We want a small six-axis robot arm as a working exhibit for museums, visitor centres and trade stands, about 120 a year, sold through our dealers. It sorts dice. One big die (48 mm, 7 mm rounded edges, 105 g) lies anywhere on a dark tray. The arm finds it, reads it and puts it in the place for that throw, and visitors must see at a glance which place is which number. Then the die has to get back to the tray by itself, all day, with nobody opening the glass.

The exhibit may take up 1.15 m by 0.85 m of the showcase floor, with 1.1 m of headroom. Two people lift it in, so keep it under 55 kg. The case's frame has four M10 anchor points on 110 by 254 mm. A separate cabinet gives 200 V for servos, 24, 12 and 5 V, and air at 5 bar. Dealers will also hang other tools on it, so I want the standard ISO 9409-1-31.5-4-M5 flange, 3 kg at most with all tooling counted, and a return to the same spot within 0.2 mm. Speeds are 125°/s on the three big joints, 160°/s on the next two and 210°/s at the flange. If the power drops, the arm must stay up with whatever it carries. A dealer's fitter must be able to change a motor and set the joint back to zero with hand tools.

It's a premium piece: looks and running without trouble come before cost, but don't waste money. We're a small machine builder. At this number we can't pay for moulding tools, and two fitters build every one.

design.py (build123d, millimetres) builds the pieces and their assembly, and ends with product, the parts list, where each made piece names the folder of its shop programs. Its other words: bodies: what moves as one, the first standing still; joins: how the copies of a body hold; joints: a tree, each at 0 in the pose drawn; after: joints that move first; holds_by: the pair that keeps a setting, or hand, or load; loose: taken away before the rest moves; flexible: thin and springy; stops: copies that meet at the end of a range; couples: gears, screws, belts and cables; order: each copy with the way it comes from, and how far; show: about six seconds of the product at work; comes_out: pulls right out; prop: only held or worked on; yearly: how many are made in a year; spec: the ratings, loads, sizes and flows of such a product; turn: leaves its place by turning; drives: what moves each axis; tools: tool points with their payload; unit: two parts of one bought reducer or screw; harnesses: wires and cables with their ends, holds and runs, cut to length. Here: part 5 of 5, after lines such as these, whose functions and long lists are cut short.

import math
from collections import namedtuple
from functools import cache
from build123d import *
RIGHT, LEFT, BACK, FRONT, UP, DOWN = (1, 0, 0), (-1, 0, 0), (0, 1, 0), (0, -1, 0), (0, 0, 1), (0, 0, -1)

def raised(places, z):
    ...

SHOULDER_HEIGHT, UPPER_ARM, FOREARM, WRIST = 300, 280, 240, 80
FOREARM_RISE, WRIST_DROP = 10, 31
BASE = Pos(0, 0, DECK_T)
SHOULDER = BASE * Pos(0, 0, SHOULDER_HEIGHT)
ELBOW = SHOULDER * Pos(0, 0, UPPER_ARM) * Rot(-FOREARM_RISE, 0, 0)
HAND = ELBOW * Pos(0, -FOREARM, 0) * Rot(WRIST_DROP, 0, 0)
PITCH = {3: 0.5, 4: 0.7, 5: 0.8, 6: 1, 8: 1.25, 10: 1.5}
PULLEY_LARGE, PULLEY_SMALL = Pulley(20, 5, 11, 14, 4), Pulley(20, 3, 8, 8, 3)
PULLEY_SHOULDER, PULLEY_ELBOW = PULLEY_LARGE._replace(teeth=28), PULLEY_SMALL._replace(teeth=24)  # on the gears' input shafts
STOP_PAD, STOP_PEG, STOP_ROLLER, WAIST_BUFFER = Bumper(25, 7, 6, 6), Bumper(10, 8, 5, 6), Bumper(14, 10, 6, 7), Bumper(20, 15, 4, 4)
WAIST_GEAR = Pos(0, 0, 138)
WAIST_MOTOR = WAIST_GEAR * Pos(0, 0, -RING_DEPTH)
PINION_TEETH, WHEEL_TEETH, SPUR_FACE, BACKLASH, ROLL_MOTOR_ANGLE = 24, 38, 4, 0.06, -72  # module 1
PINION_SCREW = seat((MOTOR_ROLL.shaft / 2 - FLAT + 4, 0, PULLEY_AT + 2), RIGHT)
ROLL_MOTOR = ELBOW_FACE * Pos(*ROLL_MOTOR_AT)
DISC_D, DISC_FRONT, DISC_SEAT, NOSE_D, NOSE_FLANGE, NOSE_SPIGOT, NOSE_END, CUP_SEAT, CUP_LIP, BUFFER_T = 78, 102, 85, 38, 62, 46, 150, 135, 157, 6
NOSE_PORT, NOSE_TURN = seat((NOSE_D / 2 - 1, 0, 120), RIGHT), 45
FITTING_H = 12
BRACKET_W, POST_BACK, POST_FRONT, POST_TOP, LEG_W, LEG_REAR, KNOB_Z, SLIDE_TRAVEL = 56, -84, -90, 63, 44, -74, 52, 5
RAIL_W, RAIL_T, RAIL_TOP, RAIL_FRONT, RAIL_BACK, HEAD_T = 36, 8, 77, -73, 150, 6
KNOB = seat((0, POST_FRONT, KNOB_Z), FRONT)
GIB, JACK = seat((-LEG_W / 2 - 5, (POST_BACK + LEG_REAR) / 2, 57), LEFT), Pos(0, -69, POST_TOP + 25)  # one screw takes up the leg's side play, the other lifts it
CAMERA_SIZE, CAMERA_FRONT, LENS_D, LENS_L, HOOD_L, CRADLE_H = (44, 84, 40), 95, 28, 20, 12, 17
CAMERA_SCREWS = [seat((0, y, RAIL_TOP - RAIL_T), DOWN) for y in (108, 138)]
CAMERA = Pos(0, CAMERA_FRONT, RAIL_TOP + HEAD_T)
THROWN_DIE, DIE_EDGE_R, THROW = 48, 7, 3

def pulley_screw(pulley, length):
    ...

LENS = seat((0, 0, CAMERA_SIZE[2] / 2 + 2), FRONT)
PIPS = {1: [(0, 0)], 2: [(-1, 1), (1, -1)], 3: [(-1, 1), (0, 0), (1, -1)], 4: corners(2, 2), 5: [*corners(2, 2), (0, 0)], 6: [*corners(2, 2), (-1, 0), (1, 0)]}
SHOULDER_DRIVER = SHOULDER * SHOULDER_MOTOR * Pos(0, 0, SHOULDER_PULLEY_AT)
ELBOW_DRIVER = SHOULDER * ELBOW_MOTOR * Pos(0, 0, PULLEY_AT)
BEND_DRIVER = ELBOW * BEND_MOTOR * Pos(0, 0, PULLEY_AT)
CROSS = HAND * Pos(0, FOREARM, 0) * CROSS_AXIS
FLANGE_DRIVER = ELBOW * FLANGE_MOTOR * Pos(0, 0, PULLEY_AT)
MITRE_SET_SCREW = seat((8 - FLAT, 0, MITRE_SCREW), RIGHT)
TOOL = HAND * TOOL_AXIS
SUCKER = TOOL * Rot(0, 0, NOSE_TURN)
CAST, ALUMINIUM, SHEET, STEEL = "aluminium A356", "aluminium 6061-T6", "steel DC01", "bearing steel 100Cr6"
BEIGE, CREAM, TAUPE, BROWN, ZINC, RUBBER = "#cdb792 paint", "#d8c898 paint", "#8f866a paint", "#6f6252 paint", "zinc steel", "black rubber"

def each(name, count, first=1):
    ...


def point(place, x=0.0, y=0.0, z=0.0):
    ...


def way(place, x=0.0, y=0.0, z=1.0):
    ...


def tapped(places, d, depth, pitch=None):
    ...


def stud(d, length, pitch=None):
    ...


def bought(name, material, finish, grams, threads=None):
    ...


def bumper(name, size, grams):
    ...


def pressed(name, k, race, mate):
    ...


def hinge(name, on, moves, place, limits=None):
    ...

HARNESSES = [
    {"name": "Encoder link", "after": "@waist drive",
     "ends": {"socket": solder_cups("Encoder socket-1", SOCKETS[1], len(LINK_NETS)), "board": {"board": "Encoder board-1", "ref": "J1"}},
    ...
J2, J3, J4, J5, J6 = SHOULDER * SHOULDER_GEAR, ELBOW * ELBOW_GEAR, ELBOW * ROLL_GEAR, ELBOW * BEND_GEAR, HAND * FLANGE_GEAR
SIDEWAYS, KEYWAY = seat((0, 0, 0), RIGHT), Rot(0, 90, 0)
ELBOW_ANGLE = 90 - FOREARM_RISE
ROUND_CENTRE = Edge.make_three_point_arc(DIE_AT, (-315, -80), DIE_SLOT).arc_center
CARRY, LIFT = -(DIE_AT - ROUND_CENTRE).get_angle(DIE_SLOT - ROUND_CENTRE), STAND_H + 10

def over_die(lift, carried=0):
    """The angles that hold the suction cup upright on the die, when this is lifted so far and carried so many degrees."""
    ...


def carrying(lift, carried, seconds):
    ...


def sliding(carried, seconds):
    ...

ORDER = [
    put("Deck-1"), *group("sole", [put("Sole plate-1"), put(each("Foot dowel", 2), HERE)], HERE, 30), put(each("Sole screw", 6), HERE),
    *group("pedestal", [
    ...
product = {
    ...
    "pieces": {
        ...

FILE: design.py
        "Tie mount": bought("cable tie mount with M4 stud", "PA6", "#cfcabb plastic", 1, stud(4, 4)),
        "Waist stop": {"folder": "waist_stop", "material": "steel C45", "finish": TAUPE},
        "Waist stop screw": {"bought": "ISO4762 M6x14"},
        "Waist buffer": bumper("cellular urethane buffer", WAIST_BUFFER, 5),
        "Motor ring": {"folder": "motor_ring", "material": ALUMINIUM, "finish": "aluminium"},
        "Shaft seal": bought("radial shaft seal 17x28x6", "rubber NBR", RUBBER, 5),
        "Waist motor screw": {"bought": "ISO4762 M4x16"},
        "Wave generator cap": bought("shaft end washer 4.3x16x2", "steel C45", "blackened steel", 3),
        "Cap screw": {"bought": "ISO4762 M4x10"},
        "Waist gear screw": {"bought": "ISO4762 M5x25"},
        "Yoke": {"folder": "yoke", "material": CAST, "finish": BROWN},
        "Output bolt": {"bought": "ISO4762 M8x20"},
        "Bolt cap": bought("blanking plug 58", "TPE", "#6f6252 plastic", 5),
        "Lug washer": bought("steel spacer 10.5x16x10", "steel C45", "blackened steel", 9),
        "Stop lug": {"bought": "ISO4762 M10x20"},
        "Stop pin": {"bought": "ISO2338 12x32"},
        "Stop pad": bumper("80 Shore A urethane pad", STOP_PAD, 7),
        "Shoulder buffer": bought("solid urethane buffer 18x10, 95 Shore A", "TPU", RUBBER, 3),
        "Stop roller": bumper("urethane-sleeved stop", STOP_ROLLER, 6),
        "Stop peg": bumper("urethane-sleeved stop", STOP_PEG, 3),
        "Vacuum valve": bought("vacuum ejector with normally open solenoid valve 24 V 1 W", "PBT-GF30", "light grey plastic", 70),
        "Valve screw": {"bought": "ISO4762 M3x20"},
        "Left cover": {"folder": "left_cover", "material": "PA12", "finish": CREAM},
        "Right cover": {"folder": "right_cover", "material": "PA12", "finish": CREAM},
        "Cover screw": {"bought": "ISO4762 M4x12"},
        "Dome": {"folder": "dome", "material": "PA12", "finish": CREAM},
        "Dome screw": {"bought": "TAPPING 2.9x9.5"},
        "Shoulder block": {"folder": "shoulder_block", "material": ALUMINIUM, "finish": "aluminium"},
        "Shoulder block screw": {"bought": "ISO4762 M5x16"},
        "Shoulder gear screw": {"bought": "ISO4762 M5x20"},
        "Shoulder shaft": {"folder": "shoulder_shaft", "material": "steel C45", "finish": "steel"},
        "Shoulder spacer": {"folder": "shoulder_spacer", "material": "steel C45", "finish": "blackened steel"},
        "Key 5": bought("parallel key DIN 6885 A 5x5x10", "steel C45", "steel", 1.8),
        "Bearing 6902 inner ring": {"bought": "BEARING 6902"},
        "Bearing 6902 outer ring": {"bought": "BEARING 6902"},
        "Bearing 6800 inner ring": {"bought": "BEARING 6800"},
        "Bearing 6800 outer ring": {"bought": "BEARING 6800"},
        "Shoulder pulley": bought("timing pulley 28-5M-09, bore 14", ALUMINIUM, "aluminium", 40, tapped([pulley_screw(PULLEY_SHOULDER, 13)], 4, 13)),
        "Shoulder pulley screw": {"bought": "ISO4026 M4x6"},
        "Large pulley": bought("timing pulley 20-5M-09, bore 14", ALUMINIUM, "aluminium", 20, tapped([pulley_screw(PULLEY_LARGE, 6)], 4, 6)),
        "Large pulley screw": {"bought": "ISO4026 M4x6"},
        "Large motor plate": {"folder": "large_motor_plate", "material": SHEET, "finish": ZINC},
        "Large motor screw": {"bought": "ISO7380 M4x10"},
        "Large plate screw": {"bought": "ISO4762 M4x10"},
        "Shoulder belt": bought("toothed belt 445-5M-09", "rubber CR", RUBBER, 16),
        "Shoulder bush": {"folder": "shoulder_bush", "material": "PA12", "finish": "white plastic"},
        "Shoulder trunnion": {"folder": "shoulder_trunnion", "material": ALUMINIUM, "finish": "aluminium"},
        "Shoulder trunnion screw": {"bought": "ISO7380 M4x12"},
        "Bearing 6810 inner ring": bought("sealed ball bearing 6810-2RS", STEEL, "steel", 26),
        "Bearing 6810 outer ring": bought("sealed ball bearing 6810-2RS", STEEL, "steel", 26),
        "Upper arm": {"folder": "upper_arm", "material": CAST, "finish": BEIGE},
        "Arm cover": {"folder": "arm_cover", "material": "aluminium 5052-H32", "finish": BEIGE},
        "Arm cover screw": {"bought": "ISO7380 M3x8"},
        "Harness strip": {"folder": "harness_strip", "material": SHEET, "finish": ZINC},
        "Strip screw": {"bought": "ISO7380 M3x6"},
        "Small pulley": bought("timing pulley 20-3GT-06, bore 8", ALUMINIUM, "aluminium", 5, tapped([pulley_screw(PULLEY_SMALL, 4)], 3, 4)),
        "Small pulley screw": {"bought": "ISO4026 M3x4"},
        "Elbow pulley": bought("timing pulley 24-3GT-06, bore 8", ALUMINIUM, "aluminium", 7, tapped([pulley_screw(PULLEY_ELBOW, 6)], 3, 6)),
        "Elbow pulley screw": {"bought": "ISO4026 M3x4"},
        "Elbow belt": bought("toothed belt 366-3GT-06", "rubber CR", RUBBER, 6),
        "Elbow block": {"folder": "elbow_block", "material": ALUMINIUM, "finish": "aluminium"},
        "Elbow bolt": {"bought": "ISO4762 M5x16"},
        "Elbow shaft": {"folder": "elbow_shaft", "material": "steel C45", "finish": "steel"},
        "Elbow sleeve": {"folder": "elbow_sleeve", "material": "steel C45", "finish": "blackened steel"},
        "Key 3": bought("parallel key DIN 6885 A 3x3x6", "steel C45", "steel", 0.4),
        "Bearing 698 inner ring": bought("sealed ball bearing 698-2RS", STEEL, "steel", 2),
        "Bearing 698 outer ring": bought("sealed ball bearing 698-2RS", STEEL, "steel", 5),
        "Bearing 688 inner ring": bought("sealed ball bearing 688-2RS", STEEL, "steel", 1),
        "Bearing 688 outer ring": bought("sealed ball bearing 688-2RS", STEEL, "steel", 3),
        "Elbow gear screw": {"bought": "ISO4762 M4x14"},
        "Elbow trunnion": {"folder": "elbow_trunnion", "material": ALUMINIUM, "finish": "aluminium"},
        "Elbow trunnion screw": {"bought": "ISO7380 M3x6"},
        "Elbow guide": {"folder": "elbow_guide", "material": "PA12", "finish": "white plastic"},
        "Guide screw": {"bought": "ISO7380 M3x8"},
        "Bearing 6707 inner ring": bought("sealed ball bearing 6707-2RS", STEEL, "steel", 7),
        "Bearing 6707 outer ring": bought("sealed ball bearing 6707-2RS", STEEL, "steel", 7),
        "Elbow housing": {"folder": "elbow_housing", "material": CAST, "finish": BEIGE},
        "Elbow hatch": {"folder": "elbow_hatch", "material": "aluminium 5052-H32", "finish": BEIGE},
        "Hatch screw": {"bought": "ISO7380 M3x8"},
        "Roll motor plate": {"folder": "roll_motor_plate", "material": SHEET, "finish": ZINC},
        "Roll case": {"folder": "roll_case", "material": ALUMINIUM, "finish": BEIGE},
        "Roll case screw": {"bought": "ISO4762 M4x20"},
        "Case dowel": {"bought": "ISO2338 4x16"},
        "Small motor screw": {"bought": "ISO10642 M3x8"},
        "Roll stop": {"folder": "roll_stop", "material": ALUMINIUM, "finish": BEIGE},
        "Roll stop screw": {"bought": "ISO4762 M4x20"},
        "Roll pinion": bought(f"hardened spur gear, module 1, {PINION_TEETH} teeth, bore 8", "steel C45", "blackened steel", 17, tapped([PINION_SCREW], 3, 4)),
        "Pinion screw": {"bought": "ISO4026 M3x4"},
        "Roll wheel": bought(f"hardened spur gear, module 1, {WHEEL_TEETH} teeth, bore 20 with a flat", "steel C45", "blackened steel", 26),
        "Circlip": {**bought("circlip DIN 471 20x1.2", "spring steel", "blackened steel", 1.3), "flexible": True},
        "Roll seal": bought("radial shaft seal 22x30x4", "rubber NBR", RUBBER, 2),
        "Bearing 6704 inner ring": bought("sealed ball bearing 6704-2RS", STEEL, "steel", 3),
        "Bearing 6704 outer ring": bought("sealed ball bearing 6704-2RS", STEEL, "steel", 3),
        "Bearing 6703 inner ring": bought("sealed ball bearing 6703-2RS", STEEL, "steel", 2),
        "Bearing 6703 outer ring": bought("sealed ball bearing 6703-2RS", STEEL, "steel", 2),
        "Roll gear screw": {"bought": "ISO4762 M3x12"},
        "Forearm": {"folder": "forearm", "material": CAST, "finish": BEIGE},
        "Roll shaft": {"folder": "roll_shaft", "material": "acetal (POM)", "finish": "white plastic"},
        "Roll bolt": {"bought": "ISO4762 M4x14"},
        "Forearm cover": {"folder": "forearm_cover", "material": "PA12", "finish": BEIGE},
        "Forearm cover screw": {"bought": "ISO4762 M3x16"},
        "Grommet": bought("grommet 11x14x4", "rubber EPDM", RUBBER, 1),
        "Small motor plate": {"folder": "small_motor_plate", "material": SHEET, "finish": ZINC},
        "Small plate screw": {"bought": "ISO4762 M3x8"},
        "Bend belt": bought("toothed belt 186-3GT-06", "rubber CR", RUBBER, 3),
        "Bend block": {"folder": "bend_block", "material": ALUMINIUM, "finish": "aluminium"},
        "Bend shaft": {"folder": "bend_shaft", "material": "steel C45", "finish": "steel"},
        "Wrist spacer": {"folder": "wrist_spacer", "material": "steel C45", "finish": "blackened steel"},
        "Key 2": bought("parallel key DIN 6885 A 2x2x6", "steel C45", "steel", 0.2),
        "Bearing 686 inner ring": bought("sealed ball bearing 686-2RS", STEEL, "steel", 0.7),
        "Bearing 686 outer ring": bought("sealed ball bearing 686-2RS", STEEL, "steel", 2),
        "Bend gear screw": {"bought": "ISO4762 M3x12"},
        "Flange belt": bought("toothed belt 270-3GT-06", "rubber CR", RUBBER, 4),
        "Bevel cartridge": {"folder": "bevel_cartridge", "material": ALUMINIUM, "finish": "aluminium"},
        "Cartridge screw": {"bought": "ISO4762 M3x8"},
        "Bearing 6805 inner ring": bought("sealed ball bearing 6805-2RS", STEEL, "steel", 7),
        "Bearing 6805 outer ring": bought("sealed ball bearing 6805-2RS", STEEL, "steel", 15),
        "Cross shaft": {"folder": "cross_shaft", "material": "steel C45", "finish": "steel"},
        "Bearing 684 inner ring": {"bought": "BEARING 684"},
        "Bearing 684 outer ring": {"bought": "BEARING 684"},
        "Mitre gear": bought("hardened mitre bevel gear, module 1, 20 teeth, bore 8", "steel C45", "blackened steel", 14, tapped([MITRE_SET_SCREW], 3, 4)),
        "Mitre spacer": bought("ground bearing spacer ring 8x10x1.5", STEEL, "steel", 0.3),
        "Mitre screw": {"bought": "ISO4026 M3x4"},
        "Flange block": {"folder": "flange_block", "material": ALUMINIUM, "finish": "aluminium"},
        "O-ring": {"bought": "ORING 22.5x1.5"},
        "Flange shaft": {"folder": "flange_shaft", "material": "steel C45", "finish": "steel"},
        "Flange gear screw": {"bought": "ISO4762 M3x16"},
        "Wrist body": {"folder": "wrist_body", "material": ALUMINIUM, "finish": BEIGE},
        "Bend bolt": {"bought": "ISO4762 M3x12"},
        "Tool flange": {"folder": "tool_flange", "material": "steel C45", "finish": "blackened steel"},
        "Tool flange screw": {"bought": "ISO4762 M3x10"},
        "Tool pin": {"bought": "ISO2338 5x10"},
        "Tool disc": {"folder": "tool_disc", "material": ALUMINIUM, "finish": "aluminium"},
        "Tool screw": {"bought": "ISO4762 M5x12"},
        "Nose": {"folder": "nose", "material": ALUMINIUM, "finish": "aluminium"},
        "Nose screw": {"bought": "ISO4026 M5x12"},
        "Buffer ring": {"folder": "buffer_ring", "material": "rubber NR", "finish": "#b07a30 rubber"},
        "Nose ring": {"folder": "nose_ring", "material": "ABS", "finish": "black plastic"},
        "Suction cup": bought("bellows suction cup 22 with sponge rim, on an M6 nipple", "rubber NBR", "#5a2f20 rubber", 6, stud(6, 6)),
        "Hose fitting": bought("push-in fitting M5 for 3 mm hose", "brass C360", "black plastic", 4, stud(5, 4)),
        "Camera post": {"folder": "camera_post", "material": ALUMINIUM, "finish": "aluminium"},
        "Post screw": {"bought": "ISO4762 M4x12"},
        "Camera slide": {"folder": "camera_slide", "material": ALUMINIUM, "finish": "aluminium"},
        "Camera rail": {"folder": "camera_rail", "material": ALUMINIUM, "finish": "aluminium"},
        "Camera cradle": {"folder": "camera_cradle", "material": ALUMINIUM, "finish": "aluminium"},
        "Knob": bought("knurled thumb screw DIN 653 M5x14", "stainless steel 303", "steel", 20, stud(5, 14)),
        "Side screw": {"bought": "ISO4026 M4x5"},
        "Jack screw": {"bought": "ISO4762 M4x25"},
        "Rail screw": {"bought": "ISO4762 M3x10"},
        "Camera screw": {"bought": "ISO7380 M4x20"},

        "Camera": bought("CCD camera 12 V 2 W, C-mount", ALUMINIUM, "#7f8a86 paint", 170,
                         tapped([CAMERA.inverse() * place for place in raised(CAMERA_SCREWS, -RAIL_T - HEAD_T)], 4, 8) + tapped([LENS], 25.4, 6, 25.4 / 32)),
        "Lens": bought("C-mount lens 16 mm", ALUMINIUM, "aluminium", 35, stud(25.4, 4, 25.4 / 32) + tapped([Pos(0, 0, LENS_L)], 25.5, 3, 0.5)),
        "Lens hood": bought("lens hood with filter glass, M25.5x0.5", ALUMINIUM, "#22140f paint", 10, stud(25.5, 2.5, 0.5)),
        "Camera plug": bought("keyed angled camera plug, 5 poles", "PA6", "#e2d8b0 plastic", 10),
        "Deck": {"folder": "deck", "material": "plywood", "finish": "#232624 paint"},
        "Sole plate": {"folder": "sole_plate", "material": "mild steel S235", "finish": "#232624 paint"},
        "Sole screw": {"bought": "WOOD 5x20"},
        "Foot dowel": {"bought": "ISO2338 6x16"},
        "Black ring": {"folder": "black_ring", "material": "MDF", "finish": "#1c1d1b paint"},
        "Outer bank": {"folder": "outer_bank", "material": "MDF", "finish": "#1c1d1b paint"},
        "Ring screw": {"bought": "WOOD 5x70"},
        "Guard": {"folder": "guard", "material": "acrylic", "finish": "clear"},
        "Tray wall": {"folder": "tray_wall", "material": "acrylic", "finish": "clear"},
        "Stand side": {"folder": "stand_side", "material": "acrylic", "finish": "clear"},
        "Stand front": {"folder": "stand_front", "material": "acrylic", "finish": "clear"},
        "Stand back": {"folder": "stand_back", "material": "acrylic", "finish": "clear"},
        "Stand divider": {"folder": "stand_divider", "material": "acrylic", "finish": "clear"},
        "Chute rib": {"folder": "chute_rib", "material": "acrylic", "finish": "clear"},
        "Chute toe": {"folder": "chute_toe", "material": "acrylic", "finish": "clear"},
        "Chute ramp": {"folder": "chute_ramp", "material": "acrylic", "finish": "clear"},
        "Chute head": {"folder": "chute_head", "material": "acrylic", "finish": "clear"},
        "Inner cheek": {"folder": "inner_cheek", "material": "acrylic", "finish": "clear"},
        "Outer cheek": {"folder": "outer_cheek", "material": "acrylic", "finish": "clear"},
        **{f"Pip plate {count}": {"folder": f"pip_plate_{count}", "material": "acrylic", "finish": "#f0ead8 plastic"} for count in PIPS},
        "Blank plate": {"folder": "blank_plate", "material": "acrylic", "finish": "#f0ead8 plastic"},
        "Thrown die": {**bought("die 48 mm, rounded", "ABS", "#f0ead8 plastic", 105), "prop": True},
    },
    "bodies": {
        "base": ["Pedestal-1", *each("Foot washer", 4), *each("Foot bolt", 4), "Floor plate-1", *each("Floor plate screw", 4), *each("Board spacer", 4),
            "Encoder board-1", *each("Board screw", 4), "Socket plate-1", *each("Socket plate screw", 4), "Power socket-1", "Encoder socket-1",
            *each("Socket screw", 8), "Earth lock washer-1", "Earth screw-1", "Earth nut-1", "Gland-1", *each("Gland screw", 4), *each("Tie mount", 2), "Waist stop-1",
            *each("Waist stop screw", 2), *each("Waist buffer", 2), "Motor ring-1", "Shaft seal-1", "Waist motor housing-1", "Waist motor winding-1",
            "Waist motor encoder-1", *each("Waist motor screw", 4), "Gear 25 circular spline-1", "Gear 25 roller ring-1", "Gear 25 seal-1",
            *each("Waist gear screw", 8), "Deck-1", "Sole plate-1", *each("Sole screw", 6), *each("Foot dowel", 2), "Black ring-1",
            "Outer bank-1", *each("Ring screw", 6), "Guard-1", "Tray wall-1", *each("Stand side", 4), *each("Stand front", 2), *each("Stand back", 2),
            *each("Stand divider", 4), *each("Chute rib", 4), *each("Chute toe", 2), *each("Chute ramp", 2), *each("Chute head", 2),
            *each("Inner cheek", 2), *each("Outer cheek", 2), *[f"Pip plate {count}-1" for count in PIPS], *each("Blank plate", 6)],
        "waist rotor": ["Waist motor rotor-1", "Gear 25 wave generator-1", "Wave generator cap-1", "Cap screw-1"],
        "yoke": ["Gear 25 output ring-1", "Gear 25 flexspline-1", "Yoke-1", *each("Output bolt", 8), "Bolt cap-1", "Lug washer-1", "Stop lug-1",
            "Stop pin-1", *each("Earth lock washer", 2, 2), *each("Earth screw", 2, 2),
            *each("Stop pad", 2), "Gland-2", *each("Gland screw", 4, 5), *each("Tie mount", 4, 3), "Vacuum valve-1", *each("Valve screw", 2), "Left cover-1",
            "Right cover-1", *each("Cover screw", 6), *each("Dome", 2), *each("Dome screw", 6), "Shoulder block-1",
            *each("Shoulder block screw", 6), "Gear 25 circular spline-2", "Gear 25 roller ring-2", "Gear 25 seal-2",
            *each("Shoulder gear screw", 8), "Bearing 6902 outer ring-1", "Shaft seal-2", "Shoulder motor housing-1", "Shoulder motor winding-1",
            "Shoulder motor brake-1", "Shoulder motor encoder-1", "Large motor plate-1", *each("Large motor screw", 4),
            *each("Large plate screw", 4), "Shoulder belt-1", "Shoulder trunnion-1", *each("Shoulder trunnion screw", 6),
            "Shoulder bush-1", "Bearing 6810 inner ring-1"],
        "upper arm": ["Gear 25 output ring-2", "Gear 25 flexspline-2", "Bearing 6800 outer ring-1", "Bearing 6810 outer ring-1", "Upper arm-1",
            *each("Output bolt", 8, 9), *each("Arm cover", 2), *each("Arm cover screw", 12), "Elbow motor housing-1", "Elbow motor winding-1",
            "Elbow motor brake-1", "Elbow motor encoder-1", "Large motor plate-2", *each("Large motor screw", 4, 5),
            *each("Large plate screw", 4, 5), "Elbow belt-1", "Elbow block-1", *each("Elbow bolt", 6), "Bearing 698 outer ring-1",
            "Gear 20 output ring-1", "Gear 20 flexspline-1", "Elbow trunnion-1", *each("Elbow trunnion screw", 4), "Bearing 6707 inner ring-1",
            "Shoulder buffer-1", "Elbow guide-1", *each("Guide screw", 2), "Harness strip-1", *each("Strip screw", 2), "Earth lock washer-4", "Earth screw-4"],
        "shoulder input": ["Gear 25 wave generator-2", "Shoulder shaft-1", "Key 5-1", "Bearing 6902 inner ring-1", "Bearing 6800 inner ring-1", "Shoulder pulley-1",
            "Shoulder pulley screw-1", "Shoulder spacer-1"],
        "shoulder rotor": ["Shoulder motor rotor-1", "Large pulley-1", "Large pulley screw-1"],
        "elbow rotor": ["Elbow motor rotor-1", "Small pulley-1", "Small pulley screw-1"],
        "elbow input": ["Elbow shaft-1", "Key 3-1", "Bearing 698 inner ring-1", "Bearing 6800 inner ring-2", "Elbow pulley-1", "Elbow pulley screw-1",
            "Gear 20 wave generator-1", "Elbow sleeve-1"],
        "elbow": ["Bearing 6800 outer ring-2", "Gear 20 circular spline-1", "Gear 20 roller ring-1", "Gear 20 seal-1", *each("Elbow gear screw", 8),
            "Bearing 6707 outer ring-1", "Elbow housing-1", "Roll motor plate-1", "Roll case-1", *each("Roll case screw", 4),
            *each("Case dowel", 2), "Roll motor housing-1", "Roll motor winding-1", "Roll motor encoder-1", *each("Small motor screw", 4),
            "Roll gear circular spline-1", "Roll gear roller ring-1", "Roll gear seal-1", *each("Roll gear screw", 8), "Bearing 6704 outer ring-1",
            "Roll seal-1", "Roll stop-1", *each("Roll stop screw", 2), *each("Stop roller", 4), "Elbow hatch-1", *each("Hatch screw", 4),
            "Tie mount-7", "Earth lock washer-5", "Earth screw-5"],
        "roll rotor": ["Roll motor rotor-1", "Roll pinion-1", "Pinion screw-1"],
        "roll input": ["Roll gear wave generator-1", "Roll wheel-1", "Circlip-1", "Bearing 6704 inner ring-1", "Bearing 6703 inner ring-1"],
        "forearm": ["Roll gear output ring-1", "Roll gear flexspline-1", "Forearm-1", "Roll shaft-1", *each("Roll bolt", 6), *each("Forearm cover", 2),
            *each("Forearm cover screw", 8), "Grommet-1", *each("Tie mount", 2, 8), "Wrist motor housing-1", "Wrist motor winding-1", "Wrist motor encoder-1",
            "Small motor plate-1", *each("Small motor screw", 4, 5), *each("Small plate screw", 4), "Bend belt-1", "Bend block-1",
            "Bearing 688 outer ring-1", "Bend gear circular spline-1", "Bend gear roller ring-1", "Bend gear seal-1", *each("Bend gear screw", 8),
            "Wrist motor housing-2", "Wrist motor winding-2", "Wrist motor encoder-2", "Small motor plate-2", *each("Small motor screw", 4, 9),
            *each("Small plate screw", 4, 5), "Flange belt-1", "Bevel cartridge-1", *each("Cartridge screw", 4), "Bearing 6805 inner ring-1",
            "Bearing 688 outer ring-2", "Bearing 6703 outer ring-1", *each("Stop peg", 2), "Earth lock washer-6", "Earth screw-6"],
        "wrist": ["Tie mount-12", "Bearing 686 outer ring-1", "Bend gear output ring-1", "Bend gear flexspline-1", "Bearing 6805 outer ring-1",
            "Bearing 684 outer ring-1", "Flange block-1", "O-ring-1", "Bearing 688 outer ring-3", "Flange gear circular spline-1",
            "Flange gear roller ring-1", "Flange gear seal-1", *each("Flange gear screw", 8), "Wrist body-1", *each("Bend bolt", 6),
            "Camera post-1", *each("Post screw", 2)],
        "bend rotor": ["Wrist motor rotor-1", "Small pulley-2", "Small pulley screw-2"],
        "bend input": ["Small pulley-3", "Small pulley screw-3", "Bend shaft-1", "Key 2-1", "Bearing 688 inner ring-1", "Bearing 686 inner ring-1",
            "Bend gear wave generator-1", "Wrist spacer-1"],
        "flange rotor": ["Wrist motor rotor-2", "Small pulley-4", "Small pulley screw-4"],
        "cross shaft": ["Small pulley-5", "Small pulley screw-5", "Cross shaft-1", "Bearing 688 inner ring-2", "Bearing 684 inner ring-1", "Mitre gear-1",
            "Mitre screw-1"],
        "flange input": ["Mitre gear-2", "Mitre screw-2", "Mitre spacer-1", "Flange shaft-1", "Key 2-2", "Bearing 688 inner ring-3", "Bearing 686 inner ring-2",
            "Flange gear wave generator-1", "Wrist spacer-2"],
        "tool": ["Bearing 686 outer ring-2", "Flange gear output ring-1", "Flange gear flexspline-1", "Tool flange-1", *each("Tool flange screw", 6),
            "Tool pin-1", "Tool disc-1", *each("Tool screw", 4), "Nose-1", *each("Nose screw", 2), "Buffer ring-1", "Nose ring-1", "Suction cup-1",
            "Hose fitting-1"],
        "camera": ["Camera slide-1", "Camera rail-1", "Camera cradle-1", *each("Rail screw", 4), *each("Camera screw", 2), "Camera-1", "Lens-1",
            "Lens hood-1", "Camera plug-1", *each("Tie mount", 2, 10)],
        "knob": ["Knob-1"],
        "side screw": ["Side screw-1"],
        "jack screw": ["Jack screw-1"],
        "die": ["Thrown die-1"],
    },
    "joins": [  # the screws of drives and links are also set with threadlocker, and the gears' flanges with liquid gasket
        *[pressed(name, k, "inner", shaft) for name, k, shaft in (
            ("6902", 1, "Shoulder shaft-1"), ("6800", 1, "Shoulder shaft-1"), ("698", 1, "Elbow shaft-1"), ("6800", 2, "Elbow sleeve-1"),
            ("6703", 1, "Roll gear wave generator-1"), ("688", 1, "Bend shaft-1"), ("686", 1, "Bend shaft-1"), ("6805", 1, "Bevel cartridge-1"),
            ("688", 2, "Cross shaft-1"), ("684", 1, "Cross shaft-1"), ("688", 3, "Flange shaft-1"), ("686", 2, "Flange shaft-1"))],
        *[pressed(name, 1, "outer", housing) for name, housing in (("6810", "Upper arm-1"), ("6707", "Elbow housing-1"), ("6704", "Roll case-1"))],
        ["Shaft seal-1", "Motor ring-1", "press"], ["Shaft seal-2", "Shoulder block-1", "press"], ["Roll seal-1", "Roll case-1", "press"],
        ["Roll shaft-1", "Forearm-1", "press"], ["Circlip-1", "Roll gear wave generator-1", "snap"], ["Stop pin-1", "Yoke-1", "press"],
        ["Shoulder bush-1", "Shoulder trunnion-1", "snap"],
        *[[pin, "Sole plate-1", "press"] for pin in each("Foot dowel", 2)],
        ["Bolt cap-1", "Yoke-1", "press"], ["Shoulder buffer-1", "Upper arm-1", "press"], ["Tool pin-1", "Tool disc-1", "press"],
        ["Camera plug-1", "Camera-1", "press"],  # it latches, and comes off by its push-pull sleeve
        *[[pin, "Elbow housing-1", "press"] for pin in each("Case dowel", 2)],
        ["Buffer ring-1", "Tool disc-1", "glue"], ["Nose ring-1", "Nose-1", "glue"], ["Guard-1", "Black ring-1", "glue"],
        ["Tray wall-1", "Outer bank-1", "glue"],
        *[[copy, "Deck-1", "glue"] for copy in (*each("Stand side", 4), *each("Chute rib", 4), *each("Inner cheek", 2), *each("Outer cheek", 2))],
        *[[copy, f"Stand back-{k}", "glue"] for k in (1, 2) for name in ("Stand side", "Stand divider", "Chute rib") for copy in each(name, 2, 2 * k - 1)],
        *[[copy, f"Stand front-{k}", "glue"] for k in (1, 2) for name in ("Stand side", "Stand divider") for copy in each(name, 2, 2 * k - 1)],
        *[[f"{name}-{k}", rib, "glue"] for k in (1, 2) for name in ("Chute toe", "Chute ramp", "Chute head") for rib in each("Chute rib", 2, 2 * k - 1)],
        *[[f"Pip plate {count}-1", f"Stand front-{k}", "glue"] for k in (1, 2) for count in range(k, 7, 2)],
        *[[plate, f"Stand back-{k}", "glue"] for k in (1, 2) for plate in each("Blank plate", 3, 3 * k - 2)]],
    "joints": [
        # In the exhibit the controller also keeps the tool off the tray and the camera off the arm.
        hinge("waist", "base", "yoke", BASE * WAIST_GEAR, [-150, 150]),
        hinge("shoulder", "yoke", "upper arm", SHOULDER * SIDEWAYS, [-90, 90]),
        hinge("elbow", "upper arm", "elbow", ELBOW * SIDEWAYS, [-120 - ELBOW_ANGLE, 120 - ELBOW_ANGLE]),
        hinge("roll", "elbow", "forearm", J4, [-150, 150]),
        # The bare wrist bends 100 degrees each way; upward the camera's rail ends that at 10, on a peg.
        hinge("bend", "forearm", "wrist", CROSS, [-10 - WRIST_DROP, 100 - WRIST_DROP]),
        hinge("flange", "wrist", "tool", J6, [-180, 180]),
        *[hinge(name, on, name, place) for name, on, place in (
            ("waist rotor", "base", BASE * WAIST_MOTOR), ("shoulder input", "yoke", J2), ("shoulder rotor", "yoke", SHOULDER_DRIVER),
            ("elbow input", "upper arm", J3), ("elbow rotor", "upper arm", ELBOW_DRIVER), ("roll input", "elbow", J4), ("roll rotor", "elbow", ELBOW * ROLL_MOTOR),
            ("bend input", "forearm", J5), ("bend rotor", "forearm", BEND_DRIVER), ("flange input", "wrist", J6), ("cross shaft", "wrist", CROSS),
            ("flange rotor", "forearm", FLANGE_DRIVER))],
        {"name": "camera height", "type": "slide", "on": "wrist", "moves": "camera", "at": point(HAND * KNOB), "axis": way(HAND), "range": [0, SLIDE_TRAVEL],
         "after": {"knob": 180, "side screw": 180}, "holds_by": ["Knob-1", "Camera post-1"]},
        {"name": "knob", "type": "screw", "on": "camera", "moves": "knob", "at": point(HAND * KNOB), "axis": way(J6), "pitch": PITCH[5], "range": [0, 3960], "comes_out": True},
        {"name": "side screw", "type": "screw", "on": "wrist", "moves": "side screw", "at": point(HAND * GIB), "axis": way(HAND * GIB), "pitch": PITCH[4], "range": [0, 2520], "comes_out": True},
        {"name": "jack screw", "type": "screw", "on": "camera", "moves": "jack screw", "at": point(HAND * JACK), "axis": way(HAND), "pitch": PITCH[4],
         "range": [round(-360 * SLIDE_TRAVEL / PITCH[4]), 10440], "after": {"knob": 180, "side screw": 180, "camera height": SLIDE_TRAVEL}, "comes_out": True},
        {"name": "die", "type": "turn-slide", "on": "base", "moves": "die", "at": point(BASE, *ROUND_CENTRE), "axis": list(UP),
         "range": {"slide": [0, LIFT], "turn": [round(CARRY, 2), 0]}, "after": {"die.slide": LIFT}, "loose": True}],
    "stops": [{"joint": "camera height", "at": end, "between": ["Knob-1", "Camera post-1"]} for end in (0, SLIDE_TRAVEL)],
    "couples": [
        *[{"follows": follows, "drive": drive, "ratio": ratio, "between": [f"{gear} wave generator-{k}", f"{gear} {output}-{k}"], "unit": True}
          for follows, drive, ratio, gear, k, output in (
              ("waist rotor", "waist", -100, "Gear 25", 1, "flexspline"), ("shoulder input", "shoulder", -100, "Gear 25", 2, "flexspline"),
              ("elbow input", "elbow", -81, "Gear 20", 1, "circular spline"), ("roll input", "roll", -80, "Roll gear", 1, "flexspline"),
              ("bend input", "bend", -80, "Bend gear", 1, "flexspline"), ("flange input", "flange", -50, "Flange gear", 1, "flexspline"))],
        {"follows": "cross shaft", "drive": "flange input", "ratio": -1, "between": ["Mitre gear-1", "Mitre gear-2"]},
        {"follows": "shoulder rotor", "drive": "shoulder input", "between": ["Large pulley-1", "Shoulder pulley-1"], "belt": "Shoulder belt-1"},
        {"follows": "elbow rotor", "drive": "elbow input", "between": ["Small pulley-1", "Elbow pulley-1"], "belt": "Elbow belt-1"},
        {"follows": "roll rotor", "drive": "roll input", "ratio": -WHEEL_TEETH / PINION_TEETH, "between": ["Roll pinion-1", "Roll wheel-1"]},
        {"follows": "bend rotor", "drive": "bend input", "between": ["Small pulley-2", "Small pulley-3"], "belt": "Bend belt-1"},
        # Bending the wrist turns this belt too, and the controller makes up for it
        {"follows": "flange rotor", "drive": "cross shaft", "between": ["Small pulley-4", "Small pulley-5"], "belt": "Flange belt-1"}],
    "drives": [
        # Gears pass 75% and belts 97%: the waist gives 0.64 x 100, the shoulder 0.64 x 140 and the elbow 0.32 x 97.2, less these losses.
        # Holding 3 kg at the cup takes 53.4 N m at the shoulder and 21.3 at the elbow.
        {"joint": "waist", "by": ["Waist motor housing-1", "Waist motor rotor-1"], "rated": 48, "peak": 90, "speed": 125},
        {"joint": "shoulder", "by": ["Shoulder motor housing-1", "Shoulder motor rotor-1"], "rated": 65, "peak": 120, "speed": 125, "brake": True},
        {"joint": "elbow", "by": ["Elbow motor housing-1", "Elbow motor rotor-1"], "rated": 22.5, "peak": 50, "speed": 125, "brake": True},
        {"joint": "roll", "by": ["Roll motor housing-1", "Roll motor rotor-1"], "rated": 5.4, "peak": 10, "speed": 160},
        {"joint": "bend", "by": ["Wrist motor housing-1", "Wrist motor rotor-1"], "rated": 5.4, "peak": 10, "speed": 160},
        {"joint": "flange", "by": ["Wrist motor housing-2", "Wrist motor rotor-2"], "rated": 3.7, "peak": 5, "speed": 210, "with": "bend"}],
    "tools": [{"on": "Tool flange-1", "at": point(TOOL, z=WRIST), "payload_kg": 3}],
    "harnesses": HARNESSES,
    "order": ORDER,
    "show": [
        {"move": {"waist": -20, "shoulder": 20, "elbow": 8, "roll": 45, "bend": 20, "flange": 180}, "seconds": 1.1},
        {"move": {**over_die(LIFT / 4), "roll": 0}, "seconds": 1},
        {"move": over_die(0), "seconds": 0.4},
        *[carrying(LIFT * k / 8, 0, 0.1) for k in range(1, 9)],
        *[carrying(LIFT, CARRY * k / 10, 0.16) for k in range(1, 11)],
        *[carrying(LIFT - THROWN_DIE * k / 2, CARRY, 0.15) for k in (1, 2)],
        *[sliding(CARRY + back, seconds) for back, seconds in ((0, 0.15), (7, 0.15), (21, 0.2), (40, 0.2), (56, 0.3))],
        {"move": {**over_die(LIFT, CARRY), "die.slide": 0}, "seconds": 0.3},
        {"move": {"waist": 0, "shoulder": 0, "elbow": 0, "bend": 0, "flange": 0}, "seconds": 1.4}],
    "spec": {"volts": 200, "mates": [["Tool flange-1", "PCD 31.5"]],
             "flows": [{"of": "air", "bar": 0.8, "in": point(TOOL, z=CUP_SEAT + 12), "out": point(SUCKER * NOSE_PORT, z=FITTING_H - 2), "bore": 2}],
             "grams": 47500},
}
